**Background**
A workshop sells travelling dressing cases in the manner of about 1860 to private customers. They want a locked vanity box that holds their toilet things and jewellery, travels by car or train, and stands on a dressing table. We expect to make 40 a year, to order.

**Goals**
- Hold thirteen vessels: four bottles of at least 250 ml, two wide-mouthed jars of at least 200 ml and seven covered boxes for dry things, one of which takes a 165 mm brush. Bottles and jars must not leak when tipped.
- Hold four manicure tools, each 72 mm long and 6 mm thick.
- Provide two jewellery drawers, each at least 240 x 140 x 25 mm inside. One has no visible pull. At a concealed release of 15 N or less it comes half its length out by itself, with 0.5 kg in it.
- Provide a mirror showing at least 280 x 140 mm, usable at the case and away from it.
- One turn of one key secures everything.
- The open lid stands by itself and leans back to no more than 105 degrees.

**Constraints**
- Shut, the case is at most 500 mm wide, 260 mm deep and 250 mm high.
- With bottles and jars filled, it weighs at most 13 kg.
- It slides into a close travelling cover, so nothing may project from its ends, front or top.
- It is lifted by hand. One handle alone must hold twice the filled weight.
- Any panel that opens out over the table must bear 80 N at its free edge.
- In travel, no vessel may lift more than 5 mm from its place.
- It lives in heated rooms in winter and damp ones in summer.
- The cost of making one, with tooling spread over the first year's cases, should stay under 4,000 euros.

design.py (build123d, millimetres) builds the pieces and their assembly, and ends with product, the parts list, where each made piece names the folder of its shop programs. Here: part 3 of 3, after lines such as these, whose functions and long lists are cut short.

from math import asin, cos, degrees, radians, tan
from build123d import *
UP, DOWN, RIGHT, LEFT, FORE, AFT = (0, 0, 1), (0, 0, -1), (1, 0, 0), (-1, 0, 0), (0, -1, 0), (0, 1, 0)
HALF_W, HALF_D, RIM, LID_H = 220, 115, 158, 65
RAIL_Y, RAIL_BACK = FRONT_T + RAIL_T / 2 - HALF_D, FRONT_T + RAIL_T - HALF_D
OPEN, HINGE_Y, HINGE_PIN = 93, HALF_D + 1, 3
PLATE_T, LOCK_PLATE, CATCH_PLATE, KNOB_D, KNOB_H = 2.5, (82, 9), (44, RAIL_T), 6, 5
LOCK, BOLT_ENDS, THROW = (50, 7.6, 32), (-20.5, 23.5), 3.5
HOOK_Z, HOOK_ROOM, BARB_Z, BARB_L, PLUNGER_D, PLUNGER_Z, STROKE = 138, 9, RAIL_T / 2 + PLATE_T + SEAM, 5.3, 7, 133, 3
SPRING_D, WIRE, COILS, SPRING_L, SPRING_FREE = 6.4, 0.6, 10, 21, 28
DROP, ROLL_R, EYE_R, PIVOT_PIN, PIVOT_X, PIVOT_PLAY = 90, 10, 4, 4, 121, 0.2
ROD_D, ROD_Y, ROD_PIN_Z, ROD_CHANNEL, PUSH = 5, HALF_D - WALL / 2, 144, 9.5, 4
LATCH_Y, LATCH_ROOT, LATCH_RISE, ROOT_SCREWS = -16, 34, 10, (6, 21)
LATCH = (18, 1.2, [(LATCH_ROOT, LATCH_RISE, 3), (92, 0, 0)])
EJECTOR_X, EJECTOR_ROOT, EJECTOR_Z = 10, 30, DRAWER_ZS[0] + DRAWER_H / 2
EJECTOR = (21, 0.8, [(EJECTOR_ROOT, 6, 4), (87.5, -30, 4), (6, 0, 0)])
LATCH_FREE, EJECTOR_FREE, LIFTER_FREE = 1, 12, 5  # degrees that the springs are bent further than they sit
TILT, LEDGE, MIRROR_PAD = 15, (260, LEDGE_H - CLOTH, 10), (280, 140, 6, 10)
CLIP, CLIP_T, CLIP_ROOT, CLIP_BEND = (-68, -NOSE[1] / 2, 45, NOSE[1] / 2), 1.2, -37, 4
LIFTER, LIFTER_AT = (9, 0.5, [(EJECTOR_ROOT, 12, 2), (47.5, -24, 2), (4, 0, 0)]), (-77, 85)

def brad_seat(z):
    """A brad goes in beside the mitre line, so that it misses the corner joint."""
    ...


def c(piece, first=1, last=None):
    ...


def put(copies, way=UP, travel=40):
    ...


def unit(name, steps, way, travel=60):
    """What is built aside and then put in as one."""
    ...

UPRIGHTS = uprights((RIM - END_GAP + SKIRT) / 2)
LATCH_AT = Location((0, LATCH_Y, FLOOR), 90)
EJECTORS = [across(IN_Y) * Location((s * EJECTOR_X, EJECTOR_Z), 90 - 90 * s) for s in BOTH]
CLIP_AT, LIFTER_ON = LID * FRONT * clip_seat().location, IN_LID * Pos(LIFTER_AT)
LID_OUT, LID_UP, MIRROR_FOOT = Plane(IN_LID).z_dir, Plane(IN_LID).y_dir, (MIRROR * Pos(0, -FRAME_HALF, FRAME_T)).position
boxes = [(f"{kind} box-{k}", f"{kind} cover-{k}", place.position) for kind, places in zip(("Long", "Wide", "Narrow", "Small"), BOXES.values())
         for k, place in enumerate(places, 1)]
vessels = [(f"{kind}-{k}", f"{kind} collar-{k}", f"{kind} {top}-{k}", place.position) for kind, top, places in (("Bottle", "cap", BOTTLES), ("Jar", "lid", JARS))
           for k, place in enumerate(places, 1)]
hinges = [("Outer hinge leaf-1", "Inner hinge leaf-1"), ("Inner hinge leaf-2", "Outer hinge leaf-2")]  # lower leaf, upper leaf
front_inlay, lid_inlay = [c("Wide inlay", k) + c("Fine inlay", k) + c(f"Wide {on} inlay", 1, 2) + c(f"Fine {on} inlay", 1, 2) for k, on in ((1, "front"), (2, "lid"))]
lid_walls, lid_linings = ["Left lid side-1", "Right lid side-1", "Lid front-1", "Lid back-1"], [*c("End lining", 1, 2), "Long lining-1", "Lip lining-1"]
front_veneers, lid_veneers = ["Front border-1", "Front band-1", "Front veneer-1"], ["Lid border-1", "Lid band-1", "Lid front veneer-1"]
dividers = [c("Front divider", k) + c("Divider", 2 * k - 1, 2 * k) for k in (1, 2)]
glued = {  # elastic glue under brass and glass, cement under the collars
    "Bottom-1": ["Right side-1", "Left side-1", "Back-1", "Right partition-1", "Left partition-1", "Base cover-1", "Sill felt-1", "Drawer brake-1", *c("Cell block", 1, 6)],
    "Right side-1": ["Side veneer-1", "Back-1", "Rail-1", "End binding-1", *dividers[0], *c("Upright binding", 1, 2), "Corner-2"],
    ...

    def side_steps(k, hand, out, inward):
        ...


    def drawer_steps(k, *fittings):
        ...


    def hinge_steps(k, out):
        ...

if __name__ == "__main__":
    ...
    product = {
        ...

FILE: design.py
        "limbs": [
            {"name": "latch", "of": "Drawer latch-1", "box": [[LATCH_ROOT, -11, -1], [130, 11, 20]], "at": (LATCH_AT * Pos(LATCH_ROOT, 0, LATCH[1] / 2)).position, "axis": LEFT, "range": [0, 3]},
            *[{"name": f"ejector {k}", "of": f"Ejector spring-{k}", "box": [[EJECTOR_ROOT, -11, -1], [130, 11, 12]], "at": (place * Pos(EJECTOR_ROOT, 0, EJECTOR[1] / 2)).position,
               "axis": -Plane(place).y_dir, "range": [0, EJECTOR_FREE]} for k, place in enumerate(EJECTORS, 1)],
            {"name": "clip", "of": "Mirror clip-1", "with": ["Mirror catch-1"], "box": [[CLIP_ROOT, -7, -2], [50, 7, 1]],
             "at": (CLIP_AT * Pos(CLIP_ROOT, 0, -PLATE_T - CLIP_T / 2)).position, "axis": Plane(CLIP_AT).y_dir, "range": [0, CLIP_BEND]},
            {"name": "lifter", "of": "Mirror spring-1", "box": [[EJECTOR_ROOT, -5, -1], [90, 5, 12]],
             "at": (LIFTER_ON * Pos(EJECTOR_ROOT, 0, LIFTER[1] / 2)).position, "axis": -LID_UP, "range": [0, LIFTER_FREE]}],
        "followers": [
            *[{"joint": f"stay {k}", "between": [f"Stay-{k}", upper], "toward": 1} for k, (_, upper) in enumerate(hinges, 1)],
            {"joint": "latch", "between": ["latch", "Button rod-1"], "toward": -1}, {"joint": "lifter", "between": ["lifter", "Mirror velvet-1"], "toward": 1},
            *[{"joint": f"ejector {k}", "between": [f"ejector {k}", "Lower drawer back-1"], "toward": 1} for k in (1, 2)]],
        "springs": [{"copy": "Catch spring-1", "from": ["case", (0, RAIL_Y, PLUNGER_Z - SPRING_L)], "to": ["catch", (0, RAIL_Y, PLUNGER_Z)]}],
        "order": [
            put("Bottom"), put("Sill felt", FORE), put("Drawer brake"), put("Drawer latch"), put(c("Latch screw", 1, 2), DOWN), put(c("Latch nut", 1, 2)),
            *unit("back", [put("Back"), put("Back veneer", AFT), put(c("Ejector spring", 1, 2), FORE), put(c("Spring screw", 1, 4), FORE),
                           put("Button rod", UP, 150), put(c("Cross pin", 3), FORE)], UP),
            *unit("bay", [put("Left partition"), put(c("Shelf", 1, 2) + c("Guide", 3, 4), RIGHT), put("Right partition", RIGHT), put(c("Guide", 1, 2), LEFT)], FORE, 220),
            put("Drawer stop", FORE, 220), put(dividers[0], RIGHT), put(dividers[1], LEFT),
            *unit("rail", [put("Rail"), put("Catch spring", UP, 60), put("Catch plunger"), put("Catch hook", FORE), put("Catch plate"), put(c("Long screw", 28, 29))], UP),
            *side_steps(1, "Right", RIGHT, LEFT), *side_steps(2, "Left", LEFT, RIGHT), put(c("Bottom screw", 1, 10), DOWN), put(c("Upright binding", 1, 4), UP, 160),
            *[put(c("Brad", 3 * k + 1, 3 * k + 3), Plane(place * brad_seat(0)).z_dir) for k, place in enumerate(UPRIGHTS)],
            put(c("Corner", 1, 4), DOWN), put(c("Long binding") + c("End binding", 1, 2), DOWN), put("Base cover", DOWN),
            put(c("Cell block", 1, 6), UP, 160), put(c("Cell pad", 1, 6), UP, 160), put(c("Cell lining", 1, 6), UP, 160),
            *drawer_steps(1, put("Drawer catch", AFT), put(c("Short screw", 6, 7), AFT)), *drawer_steps(2, put("Drawer pull", FORE)),
            {"group": "front", "steps": [
                put("Drop front"), put(front_veneers, FORE), *[put([copy], FORE) for copy in ["Front binding-1", "Escutcheon-1", *front_inlay]],
                put(["Lock case-1", "Lock bolt-1"]), put("Lock plate"), put(c("Long screw", 17, 18)), put("Keeper", AFT), put(c("Short screw", 4, 5), AFT),
                *unit("tools", [put("Tool pad"), put(c("Tool loop", 1, 4), AFT), put(c("Manicure tool", 1, 4), UP, 90)], AFT),
                *[step for k in (1, 2) for step in unit(f"pivot {k}", [put(c("Pivot leaf", k)), put(c("Pivot plate", k), AFT), put(c("Pivot pin", k), RIGHT)], AFT)],
                put(c("Long screw", 19, 24), AFT)]},
            {"put": ["@front"], "path": [[0, 0, 2], [0, -90, 0]]}, put(c("Pivot screw", 1, 4), DOWN),
            *hinge_steps(1, RIGHT), *hinge_steps(2, LEFT), put(c("Long screw", 1, 8)),
            *unit("lid", [
                put("Lid top"), put(lid_walls[2:], LID_OUT), put("Left lid side", LEFT), put("Right lid side", RIGHT),
                put("Top veneer", -LID_OUT), put(c("Top veneer", 2), -LID_OUT), put(lid_veneers, LID_UP), put("Lid back veneer", -LID_UP),
                put("Lid side veneer", LEFT), put(c("Lid side veneer", 2), RIGHT),
                put(c("Lid binding", 1, 4), -LID_OUT, 70), put(c("Corner", 5, 8), -LID_OUT), put(c("Long binding", 2, 3) + c("End binding", 3, 4), -LID_OUT),
                *[put([copy], LID_UP) for copy in lid_inlay],
                *unit("links", [put("Link plate"), put(c("Link", 1, 2), LID_OUT)], LID_OUT), put(c("Long screw", 25, 27), LID_OUT),
                put("Mirror lip", LID_UP), put("Lip lining", LID_UP), put("Long lining", -LID_UP),
                *[put(copies, LID_OUT, 60) for copies in (lid_linings[:2], "Top lining", c("Mirror ledge", 1, 2), "Mirror spring", c("Clip screw", 1, 2))],
                *unit("wallet", [put("Wallet gusset"), put("Wallet front", LID_OUT)], LID_OUT)], -LID_OUT),
            put(c("Long screw", 9, 16), LID_OUT, 20),
            {"group": "mirror", "steps": [put(copies, -LID_OUT) for copies in (
                "Mirror frame", c("Frame boss", 1, 6), "Mirror spacer", "Mirror glass", c("Mirror spacer", 2), "Mirror back", c("Mirror screw", 1, 6), "Mirror pad", "Mirror velvet")]},
            {"put": ["@mirror"], "turn": {"at": MIRROR_FOOT, "axis": RIGHT, "angle": TILT}, "path": [LID_UP * 6, LID_OUT * 30, [0, -20, 40]]},
            *unit("clip", [put("Mirror clip"), put("Mirror catch", -LID_UP)], -LID_UP), put("Clip plate", -LID_UP), put(c("Short screw", 1, 3), -LID_UP),
            *unit("tray", [put("Tray"), put("Tray velvet"), put(c("Tray tab", 1, 2), DOWN, 60)], UP), put("Key"),
            *[step for k in (1, 2) for step in unit(f"cushion {k}", [put(c("Cushion core", k)), put(c("Cushion velvet", k))], UP)],
            put([box for box, _, _ in boxes]), *[step for _, cover, _ in boxes for step in unit(cover.lower(), [put([cover]), put(glued[cover], DOWN)], UP)],
            put([v[0] for v in vessels], UP, 160), put([v[1] for v in vessels]), put(c("Stopper", 1, 4)),
            *[step for _, _, top, _ in vessels for step in unit(top.lower(), [put([top]), put(glued[top], DOWN)], UP)]],
        "carries": [{"on": c("Drawer bottom", 1, 2), "newtons": 20}],
        "spec": {"size": [2 * HALF_W, None, None], "grams": 11300,
                 "work": [{"drive": "button", "by": "finger", "out": "button", "travel": PUSH}, {"drive": "catch", "by": "finger", "out": "catch", "travel": STROKE}],
                 "loads": [{"joint": "grip 1", "newtons": 260}]},
        "show": [
            {"move": {"catch": STROKE}, "seconds": 0.2}, {"move": {"front": DROP}, "seconds": 0.8}, {"move": {"button": PUSH, "clip": CLIP_BEND}, "seconds": 0.2},
            {"move": {"lower drawer": 120, "upper drawer": 60, "bottle-1": 80, "wide cover-2": 40, "grip 1": 90, "mirror": TILT}, "seconds": 1.2},
            {"move": {"lower drawer": 0, "upper drawer": 0, "bottle-1": 0, "wide cover-2": 0, "grip 1": 0, "mirror": 0}, "seconds": 1},
            {"move": {"button": 0, "clip": 0, "front": 0}, "seconds": 0.7}, {"move": {"catch": 0, "lid": OPEN}, "seconds": 1},
            {"move": {"bolt": THROW}, "seconds": 0.2}, {"move": {"bolt": 0}, "seconds": 0.2}, {"move": {"lid": 0}, "seconds": 1}],
    }
